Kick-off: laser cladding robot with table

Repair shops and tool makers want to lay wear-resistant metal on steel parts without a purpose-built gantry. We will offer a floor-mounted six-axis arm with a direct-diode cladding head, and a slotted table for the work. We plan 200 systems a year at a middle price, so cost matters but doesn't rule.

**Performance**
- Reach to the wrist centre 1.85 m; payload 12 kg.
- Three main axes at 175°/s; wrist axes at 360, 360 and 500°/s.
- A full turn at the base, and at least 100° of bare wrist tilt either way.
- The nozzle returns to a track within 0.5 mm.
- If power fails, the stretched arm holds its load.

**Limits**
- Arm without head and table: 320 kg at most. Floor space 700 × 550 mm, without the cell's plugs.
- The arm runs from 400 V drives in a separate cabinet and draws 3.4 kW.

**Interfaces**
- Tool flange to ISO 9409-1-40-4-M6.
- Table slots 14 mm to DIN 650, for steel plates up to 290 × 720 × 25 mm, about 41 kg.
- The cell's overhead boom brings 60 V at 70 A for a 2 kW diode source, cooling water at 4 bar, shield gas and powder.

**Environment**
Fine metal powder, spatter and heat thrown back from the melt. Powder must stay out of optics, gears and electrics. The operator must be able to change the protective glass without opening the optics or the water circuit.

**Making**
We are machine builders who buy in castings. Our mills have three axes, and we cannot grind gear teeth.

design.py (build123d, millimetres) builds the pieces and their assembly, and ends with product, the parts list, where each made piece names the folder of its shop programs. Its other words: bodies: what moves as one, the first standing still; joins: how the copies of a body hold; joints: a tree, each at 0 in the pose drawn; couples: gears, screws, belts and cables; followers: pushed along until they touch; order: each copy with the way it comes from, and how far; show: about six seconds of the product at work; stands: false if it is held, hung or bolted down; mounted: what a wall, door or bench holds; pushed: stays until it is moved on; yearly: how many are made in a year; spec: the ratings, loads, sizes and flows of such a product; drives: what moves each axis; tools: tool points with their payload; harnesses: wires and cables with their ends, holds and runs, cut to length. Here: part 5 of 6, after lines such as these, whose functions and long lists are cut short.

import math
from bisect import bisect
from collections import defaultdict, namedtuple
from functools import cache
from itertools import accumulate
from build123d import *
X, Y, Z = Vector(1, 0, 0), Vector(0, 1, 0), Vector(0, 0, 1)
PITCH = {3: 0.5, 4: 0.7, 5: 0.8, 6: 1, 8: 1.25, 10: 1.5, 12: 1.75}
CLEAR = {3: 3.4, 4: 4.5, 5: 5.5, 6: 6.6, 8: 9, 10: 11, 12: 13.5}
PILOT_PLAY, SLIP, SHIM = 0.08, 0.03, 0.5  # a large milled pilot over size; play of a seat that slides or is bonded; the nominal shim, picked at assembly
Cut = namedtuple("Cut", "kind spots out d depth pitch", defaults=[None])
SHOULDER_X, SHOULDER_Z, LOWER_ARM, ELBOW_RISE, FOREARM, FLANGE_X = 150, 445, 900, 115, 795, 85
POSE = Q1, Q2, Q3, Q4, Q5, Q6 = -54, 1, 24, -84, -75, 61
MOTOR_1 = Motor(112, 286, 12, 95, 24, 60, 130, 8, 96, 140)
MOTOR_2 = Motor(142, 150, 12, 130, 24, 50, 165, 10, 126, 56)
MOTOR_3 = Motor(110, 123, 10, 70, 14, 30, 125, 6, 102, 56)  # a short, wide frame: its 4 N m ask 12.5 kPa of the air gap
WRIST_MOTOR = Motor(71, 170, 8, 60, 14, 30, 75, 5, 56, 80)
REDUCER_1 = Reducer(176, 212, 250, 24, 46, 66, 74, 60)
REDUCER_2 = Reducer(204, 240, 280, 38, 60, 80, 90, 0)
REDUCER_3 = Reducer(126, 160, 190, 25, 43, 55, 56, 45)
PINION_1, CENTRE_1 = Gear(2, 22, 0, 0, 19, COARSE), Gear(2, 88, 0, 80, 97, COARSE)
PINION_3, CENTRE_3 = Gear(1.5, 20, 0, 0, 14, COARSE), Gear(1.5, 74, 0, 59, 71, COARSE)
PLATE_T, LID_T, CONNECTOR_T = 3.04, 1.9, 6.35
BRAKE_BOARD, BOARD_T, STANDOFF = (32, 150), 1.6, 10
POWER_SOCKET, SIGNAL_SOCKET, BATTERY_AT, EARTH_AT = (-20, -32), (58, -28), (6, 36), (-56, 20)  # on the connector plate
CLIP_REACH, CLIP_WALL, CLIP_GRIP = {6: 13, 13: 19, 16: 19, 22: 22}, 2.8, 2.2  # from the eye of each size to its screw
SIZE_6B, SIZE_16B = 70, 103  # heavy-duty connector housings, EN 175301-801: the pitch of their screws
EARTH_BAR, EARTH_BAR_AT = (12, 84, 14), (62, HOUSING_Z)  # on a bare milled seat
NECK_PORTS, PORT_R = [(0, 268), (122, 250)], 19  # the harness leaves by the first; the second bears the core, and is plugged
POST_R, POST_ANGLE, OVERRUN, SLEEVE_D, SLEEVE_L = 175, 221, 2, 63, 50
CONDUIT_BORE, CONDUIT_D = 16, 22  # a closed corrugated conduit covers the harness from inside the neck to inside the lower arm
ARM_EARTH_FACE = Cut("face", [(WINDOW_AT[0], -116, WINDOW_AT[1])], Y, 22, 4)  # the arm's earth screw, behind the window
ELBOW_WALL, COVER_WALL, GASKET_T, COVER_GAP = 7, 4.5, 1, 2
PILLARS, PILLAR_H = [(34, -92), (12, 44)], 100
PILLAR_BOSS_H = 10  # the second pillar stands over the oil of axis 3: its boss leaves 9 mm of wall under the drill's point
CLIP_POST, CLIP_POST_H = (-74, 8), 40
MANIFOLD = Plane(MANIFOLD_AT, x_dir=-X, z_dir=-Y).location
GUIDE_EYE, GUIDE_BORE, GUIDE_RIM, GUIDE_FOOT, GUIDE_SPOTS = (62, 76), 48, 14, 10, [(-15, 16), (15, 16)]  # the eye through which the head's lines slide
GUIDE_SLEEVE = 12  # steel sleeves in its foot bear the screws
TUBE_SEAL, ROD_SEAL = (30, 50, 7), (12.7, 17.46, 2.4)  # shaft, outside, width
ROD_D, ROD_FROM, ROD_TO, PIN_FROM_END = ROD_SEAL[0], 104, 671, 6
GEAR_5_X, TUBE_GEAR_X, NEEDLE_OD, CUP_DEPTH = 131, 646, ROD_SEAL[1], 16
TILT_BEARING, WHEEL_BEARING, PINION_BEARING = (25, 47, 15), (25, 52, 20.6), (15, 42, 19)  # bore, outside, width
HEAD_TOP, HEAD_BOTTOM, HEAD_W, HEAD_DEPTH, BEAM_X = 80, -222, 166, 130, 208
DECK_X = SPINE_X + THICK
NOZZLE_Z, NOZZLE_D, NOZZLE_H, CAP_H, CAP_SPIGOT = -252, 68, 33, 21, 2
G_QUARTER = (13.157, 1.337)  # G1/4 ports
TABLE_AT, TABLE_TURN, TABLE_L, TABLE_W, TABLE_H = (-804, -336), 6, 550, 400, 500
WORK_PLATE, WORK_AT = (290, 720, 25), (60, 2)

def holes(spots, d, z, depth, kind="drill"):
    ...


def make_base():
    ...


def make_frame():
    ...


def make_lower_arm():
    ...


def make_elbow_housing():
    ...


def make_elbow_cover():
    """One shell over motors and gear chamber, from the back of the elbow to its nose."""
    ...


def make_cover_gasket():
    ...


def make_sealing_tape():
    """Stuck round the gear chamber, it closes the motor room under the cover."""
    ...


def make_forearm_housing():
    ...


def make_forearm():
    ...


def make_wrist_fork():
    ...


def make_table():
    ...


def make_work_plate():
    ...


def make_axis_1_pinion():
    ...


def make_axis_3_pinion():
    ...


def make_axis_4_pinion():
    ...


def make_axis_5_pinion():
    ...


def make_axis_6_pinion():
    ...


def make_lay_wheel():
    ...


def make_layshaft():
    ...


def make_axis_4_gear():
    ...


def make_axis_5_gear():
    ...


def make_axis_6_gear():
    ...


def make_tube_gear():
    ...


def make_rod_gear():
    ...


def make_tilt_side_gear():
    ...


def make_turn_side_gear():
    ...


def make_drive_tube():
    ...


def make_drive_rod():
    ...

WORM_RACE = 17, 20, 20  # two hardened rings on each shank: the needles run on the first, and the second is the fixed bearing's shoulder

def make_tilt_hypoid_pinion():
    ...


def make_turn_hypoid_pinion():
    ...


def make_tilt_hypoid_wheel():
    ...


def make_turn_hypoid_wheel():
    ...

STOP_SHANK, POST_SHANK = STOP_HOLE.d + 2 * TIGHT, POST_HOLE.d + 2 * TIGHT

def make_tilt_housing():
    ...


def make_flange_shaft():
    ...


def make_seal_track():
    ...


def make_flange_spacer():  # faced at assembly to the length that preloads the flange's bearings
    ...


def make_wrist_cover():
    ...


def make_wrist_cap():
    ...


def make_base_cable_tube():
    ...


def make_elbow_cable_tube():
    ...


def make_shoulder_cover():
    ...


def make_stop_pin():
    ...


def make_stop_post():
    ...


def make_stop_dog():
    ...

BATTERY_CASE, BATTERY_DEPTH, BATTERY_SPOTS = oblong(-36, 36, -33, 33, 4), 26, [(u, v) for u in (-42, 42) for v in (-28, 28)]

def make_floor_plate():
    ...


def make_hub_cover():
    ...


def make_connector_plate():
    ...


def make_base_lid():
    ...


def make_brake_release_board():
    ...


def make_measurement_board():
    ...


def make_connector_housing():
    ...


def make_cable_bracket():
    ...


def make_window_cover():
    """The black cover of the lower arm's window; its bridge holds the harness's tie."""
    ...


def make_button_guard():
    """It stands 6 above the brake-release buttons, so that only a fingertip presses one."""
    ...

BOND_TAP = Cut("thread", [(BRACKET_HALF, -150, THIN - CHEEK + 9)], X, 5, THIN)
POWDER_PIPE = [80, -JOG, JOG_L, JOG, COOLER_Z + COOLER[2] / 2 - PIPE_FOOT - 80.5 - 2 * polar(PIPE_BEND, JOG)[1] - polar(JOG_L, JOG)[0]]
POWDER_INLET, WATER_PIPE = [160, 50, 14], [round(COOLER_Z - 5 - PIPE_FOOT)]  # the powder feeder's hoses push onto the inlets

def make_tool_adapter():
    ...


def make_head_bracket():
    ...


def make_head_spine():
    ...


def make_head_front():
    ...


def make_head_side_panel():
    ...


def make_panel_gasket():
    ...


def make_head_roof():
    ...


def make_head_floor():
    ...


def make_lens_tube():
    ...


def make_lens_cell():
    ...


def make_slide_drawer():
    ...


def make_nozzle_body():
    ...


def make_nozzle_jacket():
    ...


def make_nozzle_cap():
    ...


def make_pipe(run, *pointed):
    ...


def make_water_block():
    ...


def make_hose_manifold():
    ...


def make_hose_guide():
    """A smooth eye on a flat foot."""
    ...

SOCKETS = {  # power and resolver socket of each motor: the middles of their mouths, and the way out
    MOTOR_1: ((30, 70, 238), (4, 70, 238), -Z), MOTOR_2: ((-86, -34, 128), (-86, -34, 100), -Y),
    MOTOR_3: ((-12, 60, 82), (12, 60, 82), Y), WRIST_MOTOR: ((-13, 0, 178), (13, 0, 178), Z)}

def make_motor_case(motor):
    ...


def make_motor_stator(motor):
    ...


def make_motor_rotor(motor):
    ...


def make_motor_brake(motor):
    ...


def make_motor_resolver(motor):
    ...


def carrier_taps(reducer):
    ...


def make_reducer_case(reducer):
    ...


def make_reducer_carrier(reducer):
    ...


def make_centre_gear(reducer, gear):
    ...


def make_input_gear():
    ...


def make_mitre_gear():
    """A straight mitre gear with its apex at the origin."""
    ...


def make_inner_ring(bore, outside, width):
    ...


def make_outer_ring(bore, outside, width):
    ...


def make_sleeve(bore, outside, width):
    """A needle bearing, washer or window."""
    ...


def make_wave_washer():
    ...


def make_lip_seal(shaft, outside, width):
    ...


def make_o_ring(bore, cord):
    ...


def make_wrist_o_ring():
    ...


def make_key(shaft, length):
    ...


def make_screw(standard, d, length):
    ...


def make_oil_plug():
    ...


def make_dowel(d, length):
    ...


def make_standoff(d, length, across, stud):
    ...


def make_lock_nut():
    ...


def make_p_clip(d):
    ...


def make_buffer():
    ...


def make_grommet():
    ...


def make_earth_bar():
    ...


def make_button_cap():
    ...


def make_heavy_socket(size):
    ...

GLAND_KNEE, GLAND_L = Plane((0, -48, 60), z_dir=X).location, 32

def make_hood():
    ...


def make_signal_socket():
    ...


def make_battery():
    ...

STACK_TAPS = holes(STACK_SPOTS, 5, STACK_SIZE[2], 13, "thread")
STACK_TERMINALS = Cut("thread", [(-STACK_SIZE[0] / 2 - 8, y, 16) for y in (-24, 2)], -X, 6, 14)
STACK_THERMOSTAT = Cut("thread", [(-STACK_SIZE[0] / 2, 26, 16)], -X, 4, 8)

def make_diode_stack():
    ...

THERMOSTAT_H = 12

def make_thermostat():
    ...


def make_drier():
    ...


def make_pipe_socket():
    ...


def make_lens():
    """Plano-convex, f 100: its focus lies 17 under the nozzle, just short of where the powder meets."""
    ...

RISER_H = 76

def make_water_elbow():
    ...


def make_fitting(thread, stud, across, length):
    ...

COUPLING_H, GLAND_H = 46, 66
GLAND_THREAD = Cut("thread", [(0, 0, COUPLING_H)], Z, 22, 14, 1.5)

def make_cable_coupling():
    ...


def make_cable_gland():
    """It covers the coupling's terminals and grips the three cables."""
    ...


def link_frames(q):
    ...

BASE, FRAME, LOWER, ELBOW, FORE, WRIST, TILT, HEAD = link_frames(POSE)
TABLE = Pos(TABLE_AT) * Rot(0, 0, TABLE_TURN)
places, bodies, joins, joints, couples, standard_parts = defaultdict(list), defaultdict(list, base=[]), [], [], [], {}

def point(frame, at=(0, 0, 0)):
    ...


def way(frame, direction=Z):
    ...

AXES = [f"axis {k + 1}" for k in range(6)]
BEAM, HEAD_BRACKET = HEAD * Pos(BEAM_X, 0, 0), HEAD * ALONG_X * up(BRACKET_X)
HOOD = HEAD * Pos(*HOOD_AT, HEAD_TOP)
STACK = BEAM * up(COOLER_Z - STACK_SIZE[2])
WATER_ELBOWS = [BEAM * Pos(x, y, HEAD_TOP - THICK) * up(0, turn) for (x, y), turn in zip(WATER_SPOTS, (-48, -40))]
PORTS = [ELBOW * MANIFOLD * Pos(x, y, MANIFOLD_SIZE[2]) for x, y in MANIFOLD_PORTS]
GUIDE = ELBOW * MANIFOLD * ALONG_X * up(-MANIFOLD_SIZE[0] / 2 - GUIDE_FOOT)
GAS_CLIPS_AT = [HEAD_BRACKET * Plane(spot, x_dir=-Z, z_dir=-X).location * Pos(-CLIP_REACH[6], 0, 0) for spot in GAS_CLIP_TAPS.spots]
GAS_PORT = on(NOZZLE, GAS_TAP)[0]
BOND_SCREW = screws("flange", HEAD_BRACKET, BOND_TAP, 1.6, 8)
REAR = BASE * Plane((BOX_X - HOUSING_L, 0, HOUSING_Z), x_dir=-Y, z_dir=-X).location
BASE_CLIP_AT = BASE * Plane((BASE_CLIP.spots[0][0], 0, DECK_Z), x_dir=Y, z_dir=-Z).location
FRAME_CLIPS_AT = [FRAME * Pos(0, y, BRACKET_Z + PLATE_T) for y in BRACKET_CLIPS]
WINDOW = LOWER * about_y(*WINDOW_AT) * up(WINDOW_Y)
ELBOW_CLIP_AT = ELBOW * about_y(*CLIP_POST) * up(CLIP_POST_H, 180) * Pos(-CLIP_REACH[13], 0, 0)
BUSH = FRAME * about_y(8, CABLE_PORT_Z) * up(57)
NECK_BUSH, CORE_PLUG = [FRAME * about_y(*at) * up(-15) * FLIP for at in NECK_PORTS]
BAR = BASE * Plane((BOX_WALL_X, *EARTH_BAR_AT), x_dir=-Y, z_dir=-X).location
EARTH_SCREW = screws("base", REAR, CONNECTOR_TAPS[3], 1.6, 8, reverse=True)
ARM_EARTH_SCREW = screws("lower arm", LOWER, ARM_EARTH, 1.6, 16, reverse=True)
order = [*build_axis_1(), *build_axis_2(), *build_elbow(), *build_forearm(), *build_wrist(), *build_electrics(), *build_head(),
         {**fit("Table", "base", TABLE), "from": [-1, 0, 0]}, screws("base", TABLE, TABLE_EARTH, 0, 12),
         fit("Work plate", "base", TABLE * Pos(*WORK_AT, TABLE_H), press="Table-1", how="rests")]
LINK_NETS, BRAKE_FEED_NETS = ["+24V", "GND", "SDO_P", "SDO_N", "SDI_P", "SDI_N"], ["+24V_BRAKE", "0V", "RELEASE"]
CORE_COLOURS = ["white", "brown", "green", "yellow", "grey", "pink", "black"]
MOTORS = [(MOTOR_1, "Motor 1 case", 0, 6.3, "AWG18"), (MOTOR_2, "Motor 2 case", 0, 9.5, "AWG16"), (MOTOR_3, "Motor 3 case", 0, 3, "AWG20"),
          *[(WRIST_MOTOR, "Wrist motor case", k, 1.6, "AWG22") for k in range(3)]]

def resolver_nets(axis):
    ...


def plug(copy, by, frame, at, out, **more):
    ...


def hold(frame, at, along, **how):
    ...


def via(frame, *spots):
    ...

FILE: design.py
def arm_harness():
    pins = {str(4 * column + row + 1): (8 * column - 28, 7 * row - 10.5) for column in range(8) for row in range(4)} | {"PE": (-35, 0)}
    back = REAR * Pos(*POWER_SOCKET, CONNECTOR_T - 16)
    ends = {"power": plug("Power socket-1", "ferrule", back, (0, 0, 0), -Z, pins={pin: point(back, at) for pin, at in pins.items()}),  # crimp contacts
            "bar": plug("Earth bar-1", "spring", BAR, (0, 0, EARTH_BAR[2]), Z, pitch=6, row=way(BAR, Y)),
            "plate earth": plug(EARTH_SCREW["put"][0], "ring M5", REAR, (*EARTH_AT, 0), -Y, row=way(REAR, -Z)),
            "arm earth": plug(ARM_EARTH_SCREW["put"][0], "ring M5", LOWER, ARM_EARTH_FACE.spots[0], Z, row=way(LOWER, Y), after=ARM_EARTH_SCREW["put"][0]),
            "brake feed": {"board": "Brake release board-1", "ref": "J1"}, "brakes": {"board": "Brake release board-1", "ref": "J2"},
            "resolvers 1-3": {"board": "Measurement board-1", "ref": "J3"}, "resolvers 4-6": {"board": "Measurement board-1", "ref": "J4"}}
    wires = [["PE", f"bar.{k}", end, "AWG16 PTFE 600 V green-yellow"] for k, end in enumerate(("power.PE", "plate earth.1", "arm earth.1"), 7)]
    wires += [[net, f"power.{29 + k}", f"brake feed.{k + 1}", f"AWG20 PTFE 600 V {colour}", 2.3] for k, (net, colour) in enumerate(zip(BRAKE_FEED_NETS, ("red", "blue", "violet")))]
    cables = []
    for axis, (motor, name, copy, amps, gauge) in enumerate(MOTORS, 1):
        *mouths, out = SOCKETS[motor]
        kinds = ("M17 6", "M12 8") if axis < 3 else ("Mini-Fit 2x3", "Micro-Fit 2x4")
        for end, mouth, kind in zip((f"motor {axis}", f"resolver {axis}"), mouths, kinds):
            ends[end] = plug(f"{name}-{copy + 1}", kind, places[name][copy], mouth, out, row=way(places[name][copy], X if out != -Y else Z), keyed="labelled, and by its length")
        size = f"{gauge} PTFE 600 V"
        wires += [[f"{phase}{axis}", f"power.{3 * axis - 2 + k}", f"motor {axis}.{k + 1}", f"{size} {colour}", amps]
                  for k, (phase, colour) in enumerate(zip("UVW", ("black", "brown", "grey")))]
        wires += [["PE", f"bar.{axis}", f"motor {axis}.4", f"{size} green-yellow"],
                  [f"BRAKE{axis}", f"brakes.{axis}", f"motor {axis}.5", "AWG24 PTFE 600 V red", 0.6], ["0V", f"brakes.{axis + 6}", f"motor {axis}.6", "AWG24 PTFE 600 V blue", 0.6]]
        cables.append({"kind": "3x2x0.14 screened robot cable", "d": 4.4, "from": "resolvers 1-3" if axis < 4 else "resolvers 4-6", "to": f"resolver {axis}",
                       "cores": [[net, str((axis - 1) % 3 * 7 + k + 1), str(k + 1), CORE_COLOURS[k], 0.05] for k, net in enumerate(resolver_nets(axis))]})
    eye = (0, 0, CONDUIT_D / 2 + CLIP_WALL)
    holds = {"box": hold(BASE, (-192, 0, 40), X), "base clip": hold(BASE_CLIP_AT, (0, 0, 8 + CLIP_WALL), Y, by="P-clip 16-1"),
             "neck": hold(FRAME, (0, 0, 202), Z), "neck bush": hold(NECK_BUSH, (0, 0, 8), Z, by="Neck bush-1"), "frame clip": hold(FRAME_CLIPS_AT[0], eye, -Y, by="P-clip 22-1"),
             "bracket clip": hold(FRAME_CLIPS_AT[1], eye, -Y, by="P-clip 22-2"), "port": hold(BUSH, (0, 0, 8), Z, by="Split bush-1"),
             "window": hold(WINDOW, (0, 0, -33 - CONDUIT_D / 2), X, tie="Window cover-1"), "elbow clip": hold(ELBOW_CLIP_AT, (0, 0, 6.5 + CLIP_WALL), Y, by="P-clip 13-1"),
             "motors": hold(ELBOW, (-134, 52, 54), (-1, 0, 3))}
    runs = [["power", 128, "box", 72, "base clip"], ["bar", 95, "box"], ["bar", 145, "plate earth"], ["window", 60, "arm earth"],
            ["brake feed", 130, "box"], ["brakes", 125, "box"],
            ["resolvers 1-3", 135, *via(BASE, (-246, 16, 72)), "box"], ["resolvers 4-6", 140, *via(BASE, (-246, -22, 72)), "box"],
            ["base clip", 500, *via(BASE, (-64, 20, 36), (0, 92, 28), (84, 66, 22), (52, 4, 24), (0, 0, 80), (0, 0, 180)),  # a half coil under the deck takes the twist of axis 1
             "neck", 80, "neck bush"], ["neck", 83, "port"],
            {"via": ["neck bush", 82, "frame clip", 57, "bracket clip", 925, *via(FRAME, (30, -270, 300), (120, -270, 420), (SHOULDER_X, -150, SHOULDER_Z)),
                     *via(LOWER, (6, -104, 40), (20, -98, 250)), "window"], "cover": f"conduit {CONDUIT_BORE}"},
            ["window", 675, *via(LOWER, (0, -100, 700), (0, -116, 830), (0, -112, 885), (0, -70, LOWER_ARM)), *via(ELBOW, (0, 0, 0), (-22, 40, 18)), "elbow clip", 76, "motors"]]
    for part, lift, lengths in (("motor", 0, (280, 250, 135, 185, 65, 152)), ("resolver", 14, (300, 235, 135, 190, 66, 142))):
        runs += [{"via": ["port", lengths[0], *via(FRAME, (-20, 128, 250), (-60 - lift, 120, 320)), f"{part} 1"], "cover": "orange sleeve"},
                 {"via": ["port", lengths[1], *via(FRAME, (-6, 130, 250), (10, 170 - 2 * lift, 340)), f"{part} 2"], "cover": "orange sleeve"},
                 ["elbow clip", lengths[2], *via(ELBOW, (-116, 62, 0)), f"{part} 3"], *[["motors", length, f"{part} {axis}"] for axis, length in enumerate(lengths[3:], 4)]]
    return {"name": "Arm", "after": "@shoulder cover", "ends": ends, "holds": holds, "runs": runs, "wires": wires, "cables": cables}


def base_leads():
    link = {"socket": plug("Signal socket-1", "solder", REAR, (*SIGNAL_SOCKET, CONNECTOR_T - 12), -Z, pitch=2.5, row=way(REAR, X)), "board": {"board": "Measurement board-1", "ref": "J1"}}
    cell = {"pack": plug("Battery-1", "lead", REAR, (BATTERY_AT[0] - 16, BATTERY_AT[1] - 10, CONNECTOR_T - BATTERY_DEPTH), -Z), "board": {"board": "Measurement board-1", "ref": "J2"}}
    return [{"name": "Link", "after": "@shoulder cover", "ends": link, "runs": [{"via": ["socket", 150, "board"], "cover": "twisted"}],
             "wires": [[net, f"socket.{k + 1}", f"board.{k + 1}", f"AWG24 {CORE_COLOURS[k]}", 0.3] for k, net in enumerate(LINK_NETS)]},
            {"name": "Battery", "after": "@shoulder cover", "ends": cell, "runs": [["pack", 135, "board"]],
             "wires": [["BAT", "pack.1", "board.1", "AWG24 red", 0.05], ["GND", "pack.2", "board.2", "AWG24 black", 0.05]]}]


def head_harnesses():
    poles = [("LD+", "red"), ("LD-", "black")]
    inner = [{"name": f"Stack {net}", "after": "@head top", "runs": [["socket", 115, "stack"]], "wires": [[net, "socket.1", "stack.1", f"25 mm2 silicone {colour}", 70]],
              "ends": {"socket": plug("Head socket-1", "screw", HOOD, (6, pin, -16), -Z), "stack": plug("Diode stack-1", "ring M6", STACK, terminal, Z, row=way(STACK, -X))}}
             for (net, colour), pin, terminal in zip(poles, (-11, 11), STACK_TERMINALS.spots)]
    pilot = {name: plug(f"Thermostat-{k + 1}", "solder", place, (0, 0, THERMOSTAT_H), Z, pitch=6) for k, (name, place) in enumerate(zip(("stack", "lens"), places["Thermostat"]))}
    inner += [{"name": "Pilot", "after": "@head bottom", "ends": {"socket": plug("Head socket-1", "screw", HOOD, (-10, 14, -16), -Z, pitch=5, row=way(HOOD, Y)), **pilot},
               "holds": {name: hold(HEAD, (DECK_X + 2, 25, z), -Z, by="tape", on="Head spine-1") for name, z in (("upper", -10), ("lower", -130))},
               "runs": [["socket", 90, "upper", 85, "stack"], ["upper", 122, "lower", 115, "lens"]],
               "wires": [[*wire, "AWG20 PTFE white", 0.05] for wire in (("PILOT_OUT", "socket.1", "stack.1"), ("PILOT", "stack.2", "lens.1"), ("PILOT_BACK", "lens.2", "socket.2"))]}]
    bond = {"name": "Bond", "wires": [["PE", "bracket.1", "boom.1", "2.5 mm2 black"]],  # it earths the powder hoses, and goes on with them
            "ends": {"bracket": plug(BOND_SCREW["put"][0], "ring M5", HEAD_BRACKET, BOND_TAP.spots[0], Y, row=way(HEAD_BRACKET, X)),
                     "boom": {"by": "open", "body": "flange", "at": point(HEAD, (168, 100, 217)), "out": way(HEAD, (-X - Z).normalized())}},
            "runs": [{"via": ["bracket", 396, *via(HEAD, (60, 110, -72), (58, 114, 18), (84, 110, 100), (123, 105, 168)), "boom"], "dressed": True}]}
    return [*inner, bond]


def dress_pack():
    """Cables and hoses hang from the head's crown to the eye under the elbow, and go on in a loop behind the lower arm to the manifold.
    As axes 4 and 6 wind them round the wrist they draw on that loop, and its weight takes them back."""
    ends = {"hood": plug("Head socket-1", "heavy-duty", places["Heavy-duty hood"][0] * GLAND_KNEE, Z * GLAND_L, Z, drawn="Heavy-duty hood-1", amps=100),
            "coupling": plug("Cable coupling-1", "heavy-duty", PORTS[3], Z * GLAND_H, Z, drawn="Cable gland-1", amps=100),
            **{f"water {k + 1}": plug(f"Water elbow-{k + 1}", "fitting", place, (26, 0, RISER_H), X) for k, place in enumerate(WATER_ELBOWS)},
            **{f"port {k + 1}": plug(f"Hose fitting-{k + 3}", "fitting", place, (0, 0, 24), Z) for k, place in enumerate(PORTS[:2])},
            "gas": plug("Gas fitting-1", "fitting", GAS_PORT, (0, 0, 16), Z), "port 3": plug("Gas port fitting-2", "fitting", PORTS[2], (0, 0, 19), Z)}
    holds = {"crown": hold(HEAD, (312, -60, 150), (10, 1, -8.5)), "tail": hold(ELBOW * MANIFOLD, (-6, 20, 178), (-3, 4, 10)),
             **{f"gas clip {k}": hold(at, (0, 0, 3 + CLIP_WALL), Y, by=f"P-clip 6-{k}") for k, at in enumerate(GAS_CLIPS_AT, 1)}}
    # One bundle that is held nowhere on the head's side, and so bows round its lower corner
    span = [*via(HEAD, (365, -100, 50), (275, -130, -40), (150, -120, -160), (40, -90, -230)), *via(ELBOW, (720, -50, -150), (550, -65, -120), (400, -120, -25))]
    loop = via(LOWER, (215, -180, 790), (185, -190, 700), (185, -195, 595), (220, -255, 495), (260, -315, 595), (265, -315, 720), (270, -290, 850))
    runs = [["hood", 135, "crown"], ["water 1", 95, "crown"], ["water 2", 110, "crown"],
            ["gas", 270, *via(HEAD, (110, -4, -272), (60, -30, -288), (48, -70, -272), (84, -90, -232)), "gas clip 1", 192, "gas clip 2",
             340, *via(HEAD, (100, -91, 80), (150, -86, 135), (230, -64, 152)), "crown"],
            {"via": ["crown", 2265, *span, point(GUIDE, GUIDE_EYE), *loop, "tail"], "cover": "white ties"},
            ["tail", 90, "coupling"], ["tail", 139, "port 1"], ["tail", 132, "port 2"], ["tail", 140, "port 3"]]
    cores = [[net, str(k), str(k), colour, amps] for k, (net, colour, amps) in enumerate(
        (("LD+", "red", 70), ("LD-", "black", 70), ("PILOT_OUT", "white", 0.05), ("PILOT_BACK", "brown", 0.05), ("PE", "green-yellow", 0.05)), 1)]
    leads = [{"kind": kind, "d": d, "from": "hood", "to": "coupling", "cores": its_cores}
             for kind, d, its_cores in (("1x16 silicone robot cable", 8.5, cores[:1]), ("1x16 silicone robot cable", 8.5, cores[1:2]), ("3x0.5 robot cable", 5.1, cores[2:]))]
    leads += [{"kind": "black PU hose", "d": 12, "from": f"water {k}", "to": f"port {k}"} for k in (1, 2)] + [{"kind": "orange PU hose", "d": 6, "from": "gas", "to": "port 3"}]
    return {"name": "Process", "ends": ends, "holds": holds, "runs": runs, "cables": leads}


harnesses = [arm_harness(), *base_leads(), *head_harnesses(), dress_pack()]


# ================================================================ the work: cladding tracks on the plate
def aimed(x, y, height):
    """The joint moves that hold the head upright, facing along the table, with its nozzle over this point of the table."""
    head = TABLE * Pos(x, y, TABLE_H + WORK_PLATE[2] + height) * Rot(0, 0, 180) * Pos(-BEAM_X, 0, NOZZLE_H + CAP_H - NOZZLE_Z)
    centre = (BASE.inverse() * head).position
    out, rise, fore = math.hypot(centre.X, centre.Y) - SHOULDER_X, centre.Z - SHOULDER_Z, math.hypot(FOREARM, ELBOW_RISE)
    span = math.hypot(out, rise)
    q = [math.atan2(centre.Y, centre.X), math.atan2(out, rise) - math.acos((LOWER_ARM ** 2 + span ** 2 - fore ** 2) / (2 * LOWER_ARM * span)),
         math.atan2(FOREARM, -ELBOW_RISE) - math.acos((LOWER_ARM ** 2 + fore ** 2 - span ** 2) / (2 * LOWER_ARM * fore))]
    q = [math.degrees(angle) for angle in q]
    normal = way(link_frames(q + [0, 0, 0])[-1].inverse() * head, X)
    q += [math.degrees(math.atan2(-normal[1], normal[2])), -math.degrees(math.acos(normal[0]))]
    upward = way(link_frames(q + [0])[-1].inverse() * head)
    q.append(math.degrees(math.atan2(-upward[1], upward[2])))
    return {name: round(angle - drawn, 1) for name, angle, drawn in zip(AXES, q, POSE)}


STAND_OFF = 20
show = [{"move": aimed(0, 280, 260), "seconds": 1.6}, {"move": aimed(0, 280, STAND_OFF), "seconds": 0.5},
        *[{"move": aimed(x, y, STAND_OFF), "seconds": 0.45, "steady": True} for x, y in [(0, 100), (0, -80), (0, -260), (40, -260), (40, -80), (40, 100), (40, 280)]],
        {"move": dict.fromkeys(AXES, 0), "seconds": 1.5}]

ORANGE, IRON, ALLOY, PLATE, GEAR_STEEL = "#e2541b paint", "ductile iron", "aluminium A356", "aluminium 6061-T6", "case-hardening steel 16MnCr5"
MADE = {
    ("cast iron", ORANGE): ["Base"], ("cast iron", "#1d1f20 paint"): ["Table"], (IRON, ORANGE): ["Frame", "Lower arm"], ("steel C45", ORANGE): ["Tilt housing"],
    (ALLOY, ORANGE): ["Elbow housing", "Elbow cover", "Forearm housing", "Forearm", "Wrist fork"],
    (PLATE, ORANGE): ["Wrist cover", "Wrist cap", "Shoulder cover", "Hub cover"],
    (GEAR_STEEL, "steel"): ["Axis 1 pinion", "Axis 3 pinion", "Axis 5 pinion", "Axis 6 pinion", "Axis 5 gear", "Axis 6 gear",
                            "Tube gear", "Rod gear", "Tilt side gear", "Turn side gear", "Seal track"],
    # A gear maker supplies the four gears of axis 4 to our drawings, with teeth ground after hardening
    (GEAR_STEEL, "ground steel"): ["Axis 4 pinion", "Layshaft"], ("alloy steel 42CrMo4", "ground steel"): ["Lay wheel", "Axis 4 gear"],
    ("wear steel 450 HB", "steel"): ["Tilt hypoid pinion", "Turn hypoid pinion", "Tilt hypoid wheel", "Turn hypoid wheel"],
    ("alloy steel 42CrMo4", "steel"): ["Flange shaft", "Stop pin"],
    ("structural steel S355", "steel"): ["Drive tube"], ("hardened shaft steel", "steel"): ["Drive rod"],
    ("steel C45", "steel"): ["Flange spacer", "Base cable tube", "Elbow cable tube"],
    ("alloy steel 42CrMo4", "blackened steel"): ["Stop post"], ("alloy steel 42CrMo4", "zinc steel"): ["Stop dog"],
    ("mild steel S235", "zinc steel"): ["Cable bracket", "Floor plate"], ("mild steel S235", "black paint"): ["Connector housing", "Connector plate"],
    ("stainless steel 304", "stainless steel"): ["Base lid", "Powder pipe", "Powder inlet", "Water pipe"],
    ("foam", "black rubber"): ["Cover gasket", "Panel gasket"], ("PA12", "black plastic"): ["Window cover", "Button guard", "Hose guide"],
    ("FR4", "green plastic"): ["Measurement board", "Brake release board"],
    (PLATE, "aluminium"): ["Tool adapter", "Head roof", "Head floor", "Head side panel", "Lens tube", "Lens cell", "Slide drawer"],
    (PLATE, "#34424b paint"): ["Head front", "Head spine"], ("aluminium 5052-H32", "#2b2b28 paint"): ["Head bracket"],
    ("copper", "#1c1715 paint"): ["Nozzle body", "Nozzle jacket"], ("brass C360", "brass"): ["Nozzle cap", "Water block"], ("brass C360", "#34424b paint"): ["Hose manifold"]}


def threads(cut, male=False):
    return [{"male": male, "d": cut.d, "pitch": cut.pitch or PITCH[cut.d], "from": list(spot), "to": list(Vector(spot) - cut.out * cut.depth)} for spot in cut.spots]


def stud(d, length, pitch=None):
    return threads(Cut("thread", [(0, 0, 0)], Z, d, length, pitch), True)


def unit(bought, material, finish, grams=None, **more):
    return {"bought": bought, "material": material, "finish": finish, **({"grams": grams} if grams else {}), **more}


def motor_pieces(name, bought, finish, grams):
    looks = [("case", "aluminium", finish), ("stator", "electrical steel", "copper"), ("rotor", "steel", "steel"), ("brake", "steel", "blackened steel"), ("resolver", "steel", "brass")]
    return {f"{name} {part}": unit(bought, material, look, mass) for (part, material, look), mass in zip(looks, grams)}


def reducer_pieces(name, reducer, bought, gear, grams):
    return {f"{name} case": unit(bought, "steel", "blackened steel", grams[0]), f"{name} {gear}": unit(bought, "steel", "steel", grams[2]),
            f"{name} carrier": unit(bought, "steel", "steel", grams[1], threads=threads(carrier_taps(reducer)))}


BEARINGS = {"Forearm bearing": "angular contact ball bearing 71916, 80 x 110 x 16", "Tilt bearing": "tapered roller bearing 32005 X, 25 x 47 x 15",
            "Flange bearing": "angular contact ball bearing 71906, 30 x 47 x 9", "Tail bearing": "angular contact ball bearing 7002, 15 x 32 x 9",
            "Pinion bearing": "double-row angular contact ball bearing 3302, 15 x 42 x 19, preloaded",
            "Wheel bearing": "double-row angular contact ball bearing 3205, 25 x 52 x 20.6, preloaded",
            "Tube bearing": "sealed deep-groove ball bearing 6005-2RS, 25 x 47 x 12"}
BOUGHT = {
    **motor_pieces("Motor 1", "AC servo motor 2 kW, 8 N m (22 peak), 400 V 6.3 A, to 5000 rpm, with oil-tight front, 24 V 8 N m brake and resolver", ORANGE, (2600, 4300, 3200, 1500, 70)),
    **motor_pieces("Motor 2", "AC servo motor 2.5 kW, 12 N m (26 peak), 400 V 9.5 A, to 5000 rpm, with oil-tight front, 24 V 16 N m brake and resolver", ORANGE, (2900, 3500, 2400, 2600, 70)),
    **motor_pieces("Motor 3", "AC servo motor 1.1 kW, 4 N m (10 peak), 400 V 3 A, to 5000 rpm, with oil-tight front, 24 V 5 N m brake and resolver", "black paint", (1300, 2500, 1500, 900, 100)),
    **motor_pieces("Wrist motor", "AC servo motor 0.6 kW, 1.7 N m (5.7 peak), 400 V 1.6 A, to 5000 rpm, with oil-tight front, 24 V 1.5 N m brake and resolver", "black paint", (900, 900, 700, 550, 100)),
    **reducer_pieces("Reducer 1", REDUCER_1, "hollow cycloidal reducer 250, 36.75 to 1, 980 N m, with main bearings, seal and oil port", "centre gear", (7500, 10000, 2600)),
    **reducer_pieces("Reducer 2", REDUCER_2, "cycloidal reducer 280, 161 to 1, 1570 N m, with main bearings and seal", "input gear", (9500, 16400, 550)),
    **reducer_pieces("Reducer 3", REDUCER_3, "hollow cycloidal reducer 190, 36.5 to 1, 420 N m, with main bearings and seal", "centre gear", (4000, 3800, 780)),
    **{f"{name} {side} ring": unit(bought, "bearing steel", "ground steel") for name, bought in BEARINGS.items() for side in ("inner", "outer")},
    **{f"Layshaft bearing {side} ring": {"bought": "BEARING 6901"} for side in ("inner", "outer")},
    "Needle bearing 12": unit("drawn cup needle bearing HK1212, 12 x 18 x 12", "bearing steel", "steel"),
    "Needle race": unit("needle bearing inner ring IR 17 x 20 x 20, hardened and ground", "bearing steel", "ground steel"),
    "Needle bearing 20": unit("drawn cup needle bearing HK2016, 20 x 26 x 16", "bearing steel", "steel"),
    "Rod needle bearing": unit("drawn cup needle bearing SCE88, 12.7 x 17.46 x 12.7", "bearing steel", "steel"),
    **{f"Lip seal {d}": unit(f"rotary shaft seal {d} x {outside} x {width}, type A, FKM", "rubber FKM", "black rubber")
       for d, outside, width in (TUBE_SEAL, (35, 47, 7), (45, 62, 8), (60, 80, 8), (90, 110, 12), (100, 114, 8))},
    "Rod seal": unit("rotary shaft seal 12.7 x 17.46 x 2.4, for a needle cup's bore, FKM", "rubber FKM", "black rubber"),
    "Slim lip seal 100": unit("rotary shaft seal 100 x 110 x 7, type A, FKM", "rubber FKM", "black rubber"),
    **{f"O-ring {bore}": {"bought": f"ORING {bore}x{cord}"} for bore, cord in ((207, 3), (235, 3), (155, 3), (113, 2), (49, 2), (39, 1.5), (34, 2), (10, 2), (6, 1.5))},
    **{f"O-ring {motor.pilot}": {"bought": f"ORING {motor.pilot}x1.5"} for motor in SOCKETS},
    "Wrist O-ring": unit("O-ring 136 x 2, NBR", "rubber NBR", "black rubber"),
    "Sealing tape": unit("self-adhesive foam sealing tape 10 x 3, EPDM, cut from the roll", "foam", "black rubber"),
    "Sealing cap": unit("end cap seal 32 x 5, NBR", "rubber NBR", "black rubber"),
    **{f"Key {size}": unit(f"round-ended feather key {size.replace('x', ' x ')}", "steel", "steel") for size in ("8x7x32", "5x5x20", "5x5x12", "5x5x10")},
    **{f"Dowel {size}": {"bought": f"ISO2338 {size}"} for size in ("6x16", "6x24", "4x24")},
    "Mitre gear": unit("hardened and ground mitre gear, module 2, 20 teeth, bore 15, of a matched pair", "steel", "steel"),
    "Thrust washer": unit("bronze thrust washer 12.8 x 24 x 1.9", "bronze", "bronze"),
    "Wave washer": unit("wave spring washer for bearing 6204, 46.6 x 39.2 x 0.6, 90 N", "spring steel", "steel", 2.3, flexible=True),
    "Keeper washer": unit("hardened washer 5.3 x 15 x 3", "steel", "blackened steel"),
    "End washer": unit("hardened washer DIN 6340, 6.4 x 17 x 3", "steel", "blackened steel"),
    **{f"Shim {d}": unit(f"shim ring {d} x {outside} x {thickness}, steel, DIN 988", "steel", "steel")
       for d, outside, thickness in ((6, 12, GASKET_T), (15, 21, SHIM), (25, 35, SHIM), (37, 47, SHIM), (42, 52, SHIM))},
    "Compression limiter": unit("compression limiter for M6, sleeve 6.6 x 12 x 10, steel", "steel", "zinc steel"),
    "Shim 80": unit("laminated shim 80 x 88 x 0.5, peeled to suit", "steel", "steel"),
    "Sealing ring": unit("flat sealing ring DIN 7603 10 x 14 x 1, copper, for M10", "copper", "copper"),
    "Lock nut M6": {"bought": "ISO7040 M6"},
    "Toothed washer": unit("serrated lock washer DIN 6798, 5.3 x 10 x 0.6", "steel", "zinc steel"),
    "Oil plug": unit("screw plug DIN908 M10x1, steel, hexagon socket 5", "steel", "blackened steel", threads=stud(10, 8, 1)),
    "Buffer": unit("polyurethane stop buffer 38 x 40, bonded to a flanged steel core", "polyurethane", "#b8902c plastic", 140),
    "Stop sleeve": unit("polyurethane bush 30 x 63 x 50, 95 Shore A", "polyurethane", "#b8902c plastic", 140),
    "Grommet": unit(f"split rubber grommet for a 44 mm hole, with a dust lip of bore {CONDUIT_D}", "rubber", "black rubber"),
    "Neck bush": unit(f"split rubber cable bush 38 x 16, bore {CONDUIT_D}", "rubber", "black rubber"),
    "Core plug": unit("rubber blanking plug 38 x 16", "rubber", "black rubber"),
    "Hole plug": unit("rubber blanking plug for a 6.6 mm hole", "rubber", "black rubber"),
    "Earth bar": unit("earth terminal bar, 10 push-in ways to 2.5 mm2", "brass", "brass", 70),
    "Button cap": unit("silicone push-button cap 12 mm", "silicone", "black rubber"),
    **{f"P-clip {d}": unit(f"cable clip {d} mm, rubber-lined steel, M6", "steel", "zinc steel", d) for d in CLIP_REACH},
    "Split bush": unit("split rubber cable bush 38 x 16, bore 9.5", "rubber", "black rubber"),
    "Clip post": unit("male-female hexagon post M6 x 40, steel", "steel", "zinc steel", threads=stud(6, 10) + threads(holes([(0, 0)], 6, CLIP_POST_H, 14))),
    "Cover pillar": unit("male-female hexagon standoff M6 x 100 + 10, steel", "steel", "zinc steel", threads=stud(6, 10) + threads(holes([(0, 0)], 6, PILLAR_H, 14))),
    "Short pillar": unit("male-female hexagon standoff M6 x 90 + 10, steel", "steel", "zinc steel", threads=stud(6, 10) + threads(holes([(0, 0)], 6, PILLAR_H - PILLAR_BOSS_H, 14))),
    "Standoff M3": unit("brass board pillar M3 x 10, male-female", "brass", "brass", threads=stud(3, 6) + threads(holes([(0, 0)], 3, STANDOFF, 7))),
    "Spacer M3": unit("round threaded spacer M3 x 10, brass", "brass", "brass", threads=threads(holes([(0, 0)], 3, STANDOFF, STANDOFF))),
    "Power socket": unit("heavy-duty panel socket, size 16B, 32 crimp contacts 16 A 500 V and a leading earth contact, with gasket and locking clips", "aluminium", "#8d8e8a paint", 260),
    "Head socket": unit("heavy-duty panel socket, size 6B, 2 x 100 A, 2 lagging pilot contacts and earth, with gasket and locking clips", "aluminium", "#8d8e8a paint", 170),
    "Heavy-duty hood": unit("heavy-duty plug hood with clip pins, size 6B, side entry with an angled gland, 2 x 100 A, 2 pilot contacts and earth", "aluminium", "#8d8e8a paint", 330),
    "Signal socket": unit("M23 flange socket, 12 pins", "brass", "black paint", 55),
    "Battery": unit("lithium battery pack 7.2 V 17 Ah, two primary D cells with protection and thermistor, in a panel case with gasket and lid", "plastic", "black plastic", 260),
    "Diode stack": unit("water-cooled laser diode stack 980 nm 2 kW, 60 V 70 A, with microlenses", "copper", "copper", 1500, threads=threads(STACK_TAPS) + threads(STACK_TERMINALS) + threads(STACK_THERMOSTAT)),
    "Focus lens": unit("fused silica lens 38 mm, plano-convex, f 100, coated for 980 nm", "glass", "clear"),
    "Cover slide": unit("fused silica window 38 x 3", "glass", "clear"),
    "Thermostat": unit("bimetal thermostat with M4 stud, opens at 45 C", "brass", "brass", 8, threads=stud(4, 6)),
    "Drier": unit("screw-in desiccant cartridge M12, with its seal", "aluminium", "aluminium", 15, threads=stud(12, 10)),
    "Pipe socket": unit("plug-in fitting M6 for 1/4 inch tube, with inner hexagon and O-rings", "brass", "chrome", threads=stud(6, 5)),
    "Water elbow": unit("long push-in elbow G1/4 for 12 mm hose, swivelling, with its seal", "brass", "chrome", threads=stud(G_QUARTER[0], 9, G_QUARTER[1])),
    "Hose fitting": unit("straight fitting G1/4 for 12 mm hose, with its seal", "brass", "chrome", threads=stud(G_QUARTER[0], 9, G_QUARTER[1])),
    "Gas port fitting": unit("straight fitting G1/4 for 6 mm hose, with its seal", "brass", "chrome", threads=stud(G_QUARTER[0], 7, G_QUARTER[1])),
    "Work plate": unit("steel plate to be clad, 290 x 720 x 25", "steel", "steel", prop=True),
    "Cable coupling": unit("angled high-current coupling, 2 x 100 A, 2 pilot contacts and earth, on a swivel stud", "brass", "black paint", 140,
                           threads=stud(G_QUARTER[0], 9, G_QUARTER[1]) + threads(GLAND_THREAD, True)),
    "Cable gland": unit("cable gland M22x1.5, female, with a seal insert for two 10 mm cables and one of 5 mm", "plastic", "black plastic", 20, threads=threads(GLAND_THREAD)),
    "Gas fitting": unit("push-in fitting M5 for 6 mm hose, with its seal", "brass", "chrome", threads=stud(5, 4))}
pieces = {name: {"folder": name.lower().replace(" ", "_"), "material": material, "finish": finish} for (material, finish), names in MADE.items() for name in names}


def drive(k, motor, copy, rated, peak, speed, **more):
    return {"joint": f"axis {k}", "by": [f"{motor} stator-{copy}", f"{motor} rotor-{copy}"], "rated": rated, "peak": peak, "speed": speed, "brake": True, **more}


def copies(name, piece):
    return [place * piece for place in places[name]]


if __name__ == "__main__":
    assembly = Compound(children=[
        *copies("Frame", make_frame()),  # Frame
        *copies("Lip seal 60", make_lip_seal(60, 80, 8)),  # Lip seal 60
        *copies("Reducer 1 case", make_reducer_case(REDUCER_1)),  # Reducer 1 case
        *copies("Reducer 1 carrier", make_reducer_carrier(REDUCER_1)),  # Reducer 1 carrier
        *copies("Reducer 1 centre gear", make_centre_gear(REDUCER_1, CENTRE_1)),  # Reducer 1 centre gear
        *copies("O-ring 207", make_o_ring(207, 3)),  # O-ring 207
        *copies("Base cable tube", make_base_cable_tube()),  # Base cable tube
        *copies("Stop pin", make_stop_pin()),  # Stop pin
        *copies("Stop post", make_stop_post()),  # Stop post
        *copies("Stop sleeve", make_sleeve(POST_SHANK + 0.06, SLEEVE_D, SLEEVE_L)),  # Stop sleeve
        *copies("Base", make_base()),  # Base
        *copies("Stop dog", make_stop_dog()),  # Stop dog
        *copies("Motor 1 case", make_motor_case(MOTOR_1)),  # Motor 1 case
        *copies("Motor 1 stator", make_motor_stator(MOTOR_1)),  # Motor 1 stator
        *copies("Motor 1 brake", make_motor_brake(MOTOR_1)),  # Motor 1 brake
        *copies("Motor 1 resolver", make_motor_resolver(MOTOR_1)),  # Motor 1 resolver
        *copies("Motor 1 rotor", make_motor_rotor(MOTOR_1)),  # Motor 1 rotor
        *copies("O-ring 95", make_o_ring(95, 1.5)),  # O-ring 95
        *copies("Key 8x7x32", make_key(24, 32)),  # Key 8x7x32
        *copies("Axis 1 pinion", make_axis_1_pinion()),  # Axis 1 pinion
        *copies("Sealing ring", make_sleeve(10.2, 14, 1)),  # Sealing ring
        *copies("Oil plug", make_oil_plug()),  # Oil plug
        *copies("Reducer 2 case", make_reducer_case(REDUCER_2)),  # Reducer 2 case
        *copies("Reducer 2 carrier", make_reducer_carrier(REDUCER_2)),  # Reducer 2 carrier
        *copies("Reducer 2 input gear", make_input_gear()),  # Reducer 2 input gear
        *copies("O-ring 235", make_o_ring(235, 3)),  # O-ring 235
        *copies("Motor 2 case", make_motor_case(MOTOR_2)),  # Motor 2 case
        *copies("Motor 2 stator", make_motor_stator(MOTOR_2)),  # Motor 2 stator
        *copies("Motor 2 brake", make_motor_brake(MOTOR_2)),  # Motor 2 brake
        *copies("Motor 2 resolver", make_motor_resolver(MOTOR_2)),  # Motor 2 resolver
        *copies("Motor 2 rotor", make_motor_rotor(MOTOR_2)),  # Motor 2 rotor
        *copies("O-ring 130", make_o_ring(130, 1.5)),  # O-ring 130
        *copies("Buffer", make_buffer()),  # Buffer
        *copies("Cable bracket", make_cable_bracket()),  # Cable bracket
        *copies("Lower arm", make_lower_arm()),  # Lower arm
        *copies("Elbow housing", make_elbow_housing()),  # Elbow housing
        *copies("Lip seal 45", make_lip_seal(45, 62, 8)),  # Lip seal 45
        *copies("Reducer 3 case", make_reducer_case(REDUCER_3)),  # Reducer 3 case
        *copies("Reducer 3 carrier", make_reducer_carrier(REDUCER_3)),  # Reducer 3 carrier
        *copies("Reducer 3 centre gear", make_centre_gear(REDUCER_3, CENTRE_3)),  # Reducer 3 centre gear
        *copies("O-ring 155", make_o_ring(155, 3)),  # O-ring 155
        *copies("Elbow cable tube", make_elbow_cable_tube()),  # Elbow cable tube
        *copies("Motor 3 case", make_motor_case(MOTOR_3)),  # Motor 3 case
        *copies("Motor 3 stator", make_motor_stator(MOTOR_3)),  # Motor 3 stator
        *copies("Motor 3 brake", make_motor_brake(MOTOR_3)),  # Motor 3 brake
        *copies("Motor 3 resolver", make_motor_resolver(MOTOR_3)),  # Motor 3 resolver
        *copies("Motor 3 rotor", make_motor_rotor(MOTOR_3)),  # Motor 3 rotor
        *copies("O-ring 70", make_o_ring(70, 1.5)),  # O-ring 70
        *copies("Key 5x5x20", make_key(14, 20)),  # Key 5x5x20
        *copies("Axis 3 pinion", make_axis_3_pinion()),  # Axis 3 pinion
        *copies("Wrist motor case", make_motor_case(WRIST_MOTOR)),  # Wrist motor case
        *copies("Wrist motor stator", make_motor_stator(WRIST_MOTOR)),  # Wrist motor stator
        *copies("Wrist motor brake", make_motor_brake(WRIST_MOTOR)),  # Wrist motor brake
        *copies("Wrist motor resolver", make_motor_resolver(WRIST_MOTOR)),  # Wrist motor resolver
        *copies("Wrist motor rotor", make_motor_rotor(WRIST_MOTOR)),  # Wrist motor rotor
        *copies("O-ring 60", make_o_ring(60, 1.5)),  # O-ring 60
        *copies("Axis 4 pinion", make_axis_4_pinion()),  # Axis 4 pinion
        *copies("Axis 5 pinion", make_axis_5_pinion()),  # Axis 5 pinion
        *copies("Axis 6 pinion", make_axis_6_pinion()),  # Axis 6 pinion
        *copies("Dowel 6x16", make_dowel(6, 16)),  # Dowel 6x16
        *copies("Dowel 6x24", make_dowel(6, 24)),  # Dowel 6x24
        *copies("Forearm housing", make_forearm_housing()),  # Forearm housing
        *copies("Needle bearing 12", make_sleeve(12.04, 18, 12)),  # Needle bearing 12
        *copies("Forearm bearing outer ring", make_outer_ring(80, 110, 16)),  # Forearm bearing outer ring
        *copies("Forearm bearing inner ring", make_inner_ring(80, 110, 16)),  # Forearm bearing inner ring
        *copies("Lip seal 90", make_lip_seal(90, 110, 12)),  # Lip seal 90
        *copies("Forearm", make_forearm()),  # Forearm
        *copies("Seal track", make_seal_track()),  # Seal track
        *copies("Lip seal 30", make_lip_seal(*TUBE_SEAL)),  # Lip seal 30
        *copies("Rod seal", make_lip_seal(*ROD_SEAL)),  # Rod seal
        *copies("Shim 80", make_sleeve(80.1, 88, SHIM)),  # Shim 80
        *copies("Wave washer", make_wave_washer()),  # Wave washer
        *copies("Tube bearing outer ring", make_outer_ring(25, 47, 12)),  # Tube bearing outer ring
        *copies("Tube bearing inner ring", make_inner_ring(25, 47, 12)),  # Tube bearing inner ring
        *copies("Axis 4 gear", make_axis_4_gear()),  # Axis 4 gear
        *copies("Layshaft", make_layshaft()),  # Layshaft
        *copies("Key 5x5x12", make_key(14, 12)),  # Key 5x5x12
        *copies("Lay wheel", make_lay_wheel()),  # Lay wheel
        *copies("Layshaft bearing outer ring", make_outer_ring(12, 24, 6)),  # Layshaft bearing outer ring
        *copies("Layshaft bearing inner ring", make_inner_ring(12, 24, 6)),  # Layshaft bearing inner ring
        *copies("Tube gear", make_tube_gear()),  # Tube gear
        *copies("Rod needle bearing", make_sleeve(ROD_D + 0.04, NEEDLE_OD, 12.7)),  # Rod needle bearing
        *copies("Drive tube", make_drive_tube()),  # Drive tube
        *copies("Axis 5 gear", make_axis_5_gear()),  # Axis 5 gear
        *copies("Thrust washer", make_sleeve(12.8, 24, 1.9)),  # Thrust washer
        *copies("Drive rod", make_drive_rod()),  # Drive rod
        *copies("Rod gear", make_rod_gear()),  # Rod gear
        *copies("Dowel 4x24", make_dowel(4, 24)),  # Dowel 4x24
        *copies("Axis 6 gear", make_axis_6_gear()),  # Axis 6 gear
        *copies("Tilt housing", make_tilt_housing()),  # Tilt housing
        *copies("Turn hypoid wheel", make_turn_hypoid_wheel()),  # Turn hypoid wheel
        *copies("Shim 25", make_sleeve(25.1, 35, SHIM)),  # Shim 25
        *copies("Shim 15", make_sleeve(15.1, 21, SHIM)),  # Shim 15
        *copies("Tilt bearing outer ring", make_outer_ring(*TILT_BEARING)),  # Tilt bearing outer ring
        *copies("Tilt bearing inner ring", make_inner_ring(*TILT_BEARING)),  # Tilt bearing inner ring
        *copies("Key 5x5x10", make_key(14, 10)),  # Key 5x5x10
        *copies("Mitre gear", make_mitre_gear()),  # Mitre gear
        *copies("Flange bearing outer ring", make_outer_ring(30, 47, 9)),  # Flange bearing outer ring
        *copies("Flange bearing inner ring", make_inner_ring(30, 47, 9)),  # Flange bearing inner ring
        *copies("Lip seal 35", make_lip_seal(35, 47, 7)),  # Lip seal 35
        *copies("Wrist fork", make_wrist_fork()),  # Wrist fork
        *copies("Lip seal 100", make_lip_seal(100, 114, 8)),  # Lip seal 100
        *copies("Slim lip seal 100", make_lip_seal(100, 110, 7)),  # Slim lip seal 100
        *copies("Flange shaft", make_flange_shaft()),  # Flange shaft
        *copies("Flange spacer", make_flange_spacer()),  # Flange spacer
        *copies("Tail bearing outer ring", make_outer_ring(15, 32, 9)),  # Tail bearing outer ring
        *copies("Tail bearing inner ring", make_inner_ring(15, 32, 9)),  # Tail bearing inner ring
        *copies("End washer", make_sleeve(6.4, 17, 3)),  # End washer
        *copies("Sealing cap", make_sleeve(0, 32, 5)),  # Sealing cap
        *copies("Tilt hypoid wheel", make_tilt_hypoid_wheel()),  # Tilt hypoid wheel
        *copies("Shim 37", make_sleeve(37, 46.9, SHIM)),  # Shim 37
        *copies("Shim 42", make_sleeve(42, 51.9, SHIM)),  # Shim 42
        *copies("Wheel bearing inner ring", make_inner_ring(*WHEEL_BEARING)),  # Wheel bearing inner ring
        *copies("Wheel bearing outer ring", make_outer_ring(*WHEEL_BEARING)),  # Wheel bearing outer ring
        *copies("Wrist cover", make_wrist_cover()),  # Wrist cover
        *copies("O-ring 113", make_o_ring(113, 2)),  # O-ring 113
        *copies("Wrist cap", make_wrist_cap()),  # Wrist cap
        *copies("O-ring 49", make_o_ring(49, 2)),  # O-ring 49
        *copies("Needle race", make_sleeve(*WORM_RACE)),  # Needle race
        *copies("Needle bearing 20", make_sleeve(20.04, 26, 16)),  # Needle bearing 20
        *copies("Tilt hypoid pinion", make_tilt_hypoid_pinion()),  # Tilt hypoid pinion
        *copies("Turn hypoid pinion", make_turn_hypoid_pinion()),  # Turn hypoid pinion
        *copies("Pinion bearing outer ring", make_outer_ring(*PINION_BEARING)),  # Pinion bearing outer ring
        *copies("Pinion bearing inner ring", make_inner_ring(*PINION_BEARING)),  # Pinion bearing inner ring
        *copies("Tilt side gear", make_tilt_side_gear()),  # Tilt side gear
        *copies("Turn side gear", make_turn_side_gear()),  # Turn side gear

        *copies("Keeper washer", make_sleeve(5.3, 15, 3)),  # Keeper washer
        *copies("Wrist O-ring", make_wrist_o_ring()),  # Wrist O-ring
        *copies("Base lid", make_base_lid()),  # Base lid
        *copies("Button cap", make_button_cap()),  # Button cap
        *copies("Button guard", make_button_guard()),  # Button guard
        *copies("Spacer M3", make_sleeve(3, 6, STANDOFF)),  # Spacer M3
        *copies("Brake release board", make_brake_release_board()),  # Brake release board
        *copies("Connector plate", make_connector_plate()),  # Connector plate
        *copies("Power socket", make_heavy_socket(SIZE_16B)),  # Power socket
        *copies("Signal socket", make_signal_socket()),  # Signal socket
        *copies("Battery", make_battery()),  # Battery
        *copies("Toothed washer", make_sleeve(5.3, 10, 0.6)),  # Toothed washer
        *copies("Earth bar", make_earth_bar()),  # Earth bar
        *copies("Standoff M3", make_standoff(3, STANDOFF, 5.5, 6)),  # Standoff M3
        *copies("Measurement board", make_measurement_board()),  # Measurement board
        *copies("Cover pillar", make_standoff(6, PILLAR_H, 10, 10)),  # Cover pillar
        *copies("Short pillar", make_standoff(6, PILLAR_H - PILLAR_BOSS_H, 10, 10)),  # Short pillar
        *copies("Clip post", make_standoff(6, CLIP_POST_H, 10, 10)),  # Clip post
        *copies("P-clip 13", make_p_clip(13)),  # P-clip 13
        *copies("P-clip 16", make_p_clip(16)),  # P-clip 16
        *copies("P-clip 22", make_p_clip(CONDUIT_D)),  # P-clip 22
        *copies("Lock nut M6", make_lock_nut()),  # Lock nut M6
        *copies("Split bush", make_sleeve(9.5, 2 * PORT_R + 0.4, 16)),  # Split bush
        *copies("Neck bush", make_sleeve(CONDUIT_D, 2 * PORT_R + 0.4, 16)),  # Neck bush
        *copies("Core plug", make_sleeve(0, 2 * PORT_R + 0.4, 16)),  # Core plug
        *copies("Hole plug", make_sleeve(0, CLEAR[6] + 0.3, 6)),  # Hole plug
        *copies("Shoulder cover", make_shoulder_cover()),  # Shoulder cover
        *copies("Grommet", make_grommet()),  # Grommet
        *copies("Window cover", make_window_cover()),  # Window cover
        *copies("Connector housing", make_connector_housing()),  # Connector housing
        *copies("Floor plate", make_floor_plate()),  # Floor plate
        *copies("Hub cover", make_hub_cover()),  # Hub cover
        *copies("Cover gasket", make_cover_gasket()),  # Cover gasket
        *copies("Shim 6", make_sleeve(6.1, 12, GASKET_T)),  # Shim 6
        *copies("Sealing tape", make_sealing_tape()),  # Sealing tape
        *copies("Elbow cover", make_elbow_cover()),  # Elbow cover
        *copies("Diode stack", make_diode_stack()),  # Diode stack
        *copies("O-ring 10", make_o_ring(10, 2)),  # O-ring 10
        *copies("Water block", make_water_block()),  # Water block
        *copies("Head roof", make_head_roof()),  # Head roof
        *copies("Water elbow", make_water_elbow()),  # Water elbow
        *copies("Head socket", make_heavy_socket(SIZE_6B)),  # Head socket
        *copies("Thermostat", make_thermostat()),  # Thermostat
        *copies("Drier", make_drier()),  # Drier
        *copies("Lens tube", make_lens_tube()),  # Lens tube
        *copies("Lens cell", make_lens_cell()),  # Lens cell
        *copies("O-ring 39", make_o_ring(39, 1.5)),  # O-ring 39
        *copies("Slide drawer", make_slide_drawer()),  # Slide drawer
        *copies("Focus lens", make_lens()),  # Focus lens
        *copies("O-ring 34", make_o_ring(34, 2)),  # O-ring 34
        *copies("O-ring 6", make_o_ring(6, 1.5)),  # O-ring 6
        *copies("Head floor", make_head_floor()),  # Head floor
        *copies("Cover slide", make_sleeve(0, 38, 3)),  # Cover slide
        *copies("Nozzle body", make_nozzle_body()),  # Nozzle body
        *copies("Nozzle jacket", make_nozzle_jacket()),  # Nozzle jacket
        *copies("Nozzle cap", make_nozzle_cap()),  # Nozzle cap
        *copies("Gas fitting", make_fitting(5, 4, 10, 16)),  # Gas fitting
        *copies("Tool adapter", make_tool_adapter()),  # Tool adapter
        *copies("Head bracket", make_head_bracket()),  # Head bracket
        *copies("Head spine", make_head_spine()),  # Head spine
        *copies("Powder pipe", make_pipe(POWDER_PIPE, 0)),  # Powder pipe
        *copies("Powder inlet", make_pipe(POWDER_INLET)),  # Powder inlet
        *copies("Water pipe", make_pipe(WATER_PIPE, 0, WATER_PIPE[0])),  # Water pipe
        *copies("Pipe socket", make_pipe_socket()),  # Pipe socket
        *copies("Head front", make_head_front()),  # Head front
        *copies("Head side panel", make_head_side_panel()),  # Head side panel
        *copies("Panel gasket", make_panel_gasket()),  # Panel gasket
        *copies("Heavy-duty hood", make_hood()),  # Heavy-duty hood
        *copies("P-clip 6", make_p_clip(6)),  # P-clip 6
        *copies("Hose manifold", make_hose_manifold()),  # Hose manifold
        *copies("Cable coupling", make_cable_coupling()),  # Cable coupling
        *copies("Cable gland", make_cable_gland()),  # Cable gland
        *copies("Hose guide", make_hose_guide()),  # Hose guide
        *copies("Compression limiter", make_sleeve(CLEAR[6], GUIDE_SLEEVE, GUIDE_FOOT)),  # Compression limiter
        *copies("Hose fitting", make_fitting(G_QUARTER[0], 9, 19, 24)),  # Hose fitting
        *copies("Gas port fitting", make_fitting(G_QUARTER[0], 7, 16, 19)),  # Gas port fitting
        *copies("Table", make_table()),  # Table
        *copies("Work plate", make_work_plate()),  # Work plate
        *copies("Button screw M3x10", make_screw("ISO7380", 3, 10)),  # Button screw M3x10
        *copies("Button screw M3x6", make_screw("ISO7380", 3, 6)),  # Button screw M3x6
        *copies("Button screw M3x8", make_screw("ISO7380", 3, 8)),  # Button screw M3x8
        *copies("Button screw M5x10", make_screw("ISO7380", 5, 10)),  # Button screw M5x10
        *copies("Button screw M5x12", make_screw("ISO7380", 5, 12)),  # Button screw M5x12
        *copies("Button screw M5x14", make_screw("ISO7380", 5, 14)),  # Button screw M5x14
        *copies("Button screw M5x6", make_screw("ISO7380", 5, 6)),  # Button screw M5x6
        *copies("Button screw M6x10", make_screw("ISO7380", 6, 10)),  # Button screw M6x10
        *copies("Button screw M6x12", make_screw("ISO7380", 6, 12)),  # Button screw M6x12
        *copies("Button screw M6x14", make_screw("ISO7380", 6, 14)),  # Button screw M6x14
        *copies("Button screw M6x8", make_screw("ISO7380", 6, 8)),  # Button screw M6x8
        *copies("Cap screw M10x25", make_screw("ISO4762", 10, 25)),  # Cap screw M10x25
        *copies("Cap screw M10x30", make_screw("ISO4762", 10, 30)),  # Cap screw M10x30
        *copies("Cap screw M10x40", make_screw("ISO4762", 10, 40)),  # Cap screw M10x40
        *copies("Cap screw M10x45", make_screw("ISO4762", 10, 45)),  # Cap screw M10x45
        *copies("Cap screw M12x35", make_screw("ISO4762", 12, 35)),  # Cap screw M12x35
        *copies("Cap screw M12x40", make_screw("ISO4762", 12, 40)),  # Cap screw M12x40
        *copies("Cap screw M3x10", make_screw("ISO4762", 3, 10)),  # Cap screw M3x10
        *copies("Cap screw M4x10", make_screw("ISO4762", 4, 10)),  # Cap screw M4x10
        *copies("Cap screw M4x12", make_screw("ISO4762", 4, 12)),  # Cap screw M4x12
        *copies("Cap screw M4x20", make_screw("ISO4762", 4, 20)),  # Cap screw M4x20
        *copies("Cap screw M5x14", make_screw("ISO4762", 5, 14)),  # Cap screw M5x14
        *copies("Cap screw M5x16", make_screw("ISO4762", 5, 16)),  # Cap screw M5x16
        *copies("Cap screw M5x55", make_screw("ISO4762", 5, 55)),  # Cap screw M5x55
        *copies("Cap screw M5x8", make_screw("ISO4762", 5, 8)),  # Cap screw M5x8
        *copies("Cap screw M6x12", make_screw("ISO4762", 6, 12)),  # Cap screw M6x12
        *copies("Cap screw M6x16", make_screw("ISO4762", 6, 16)),  # Cap screw M6x16
        *copies("Cap screw M6x20", make_screw("ISO4762", 6, 20)),  # Cap screw M6x20
        *copies("Cap screw M6x30", make_screw("ISO4762", 6, 30)),  # Cap screw M6x30
        *copies("Cap screw M6x35", make_screw("ISO4762", 6, 35)),  # Cap screw M6x35
        *copies("Cap screw M6x50", make_screw("ISO4762", 6, 50)),  # Cap screw M6x50
        *copies("Cap screw M6x70", make_screw("ISO4762", 6, 70)),  # Cap screw M6x70
        *copies("Cap screw M8x25", make_screw("ISO4762", 8, 25)),  # Cap screw M8x25
        *copies("Cap screw M8x30", make_screw("ISO4762", 8, 30)),  # Cap screw M8x30
        *copies("Cap screw M8x35", make_screw("ISO4762", 8, 35)),  # Cap screw M8x35
        *copies("Countersunk screw M5x16", make_screw("ISO10642", 5, 16)),  # Countersunk screw M5x16
        *copies("Countersunk screw M5x20", make_screw("ISO10642", 5, 20)),  # Countersunk screw M5x20
        *copies("Countersunk screw M5x25", make_screw("ISO10642", 5, 25)),  # Countersunk screw M5x25
        *copies("Countersunk screw M6x20", make_screw("ISO10642", 6, 20)),  # Countersunk screw M6x20
        *copies("Set screw M4x12", make_screw("ISO4026", 4, 12)),  # Set screw M4x12
        *copies("Set screw M4x16", make_screw("ISO4026", 4, 16)),  # Set screw M4x16
        *copies("Set screw M4x8", make_screw("ISO4026", 4, 8)),  # Set screw M4x8
    ])
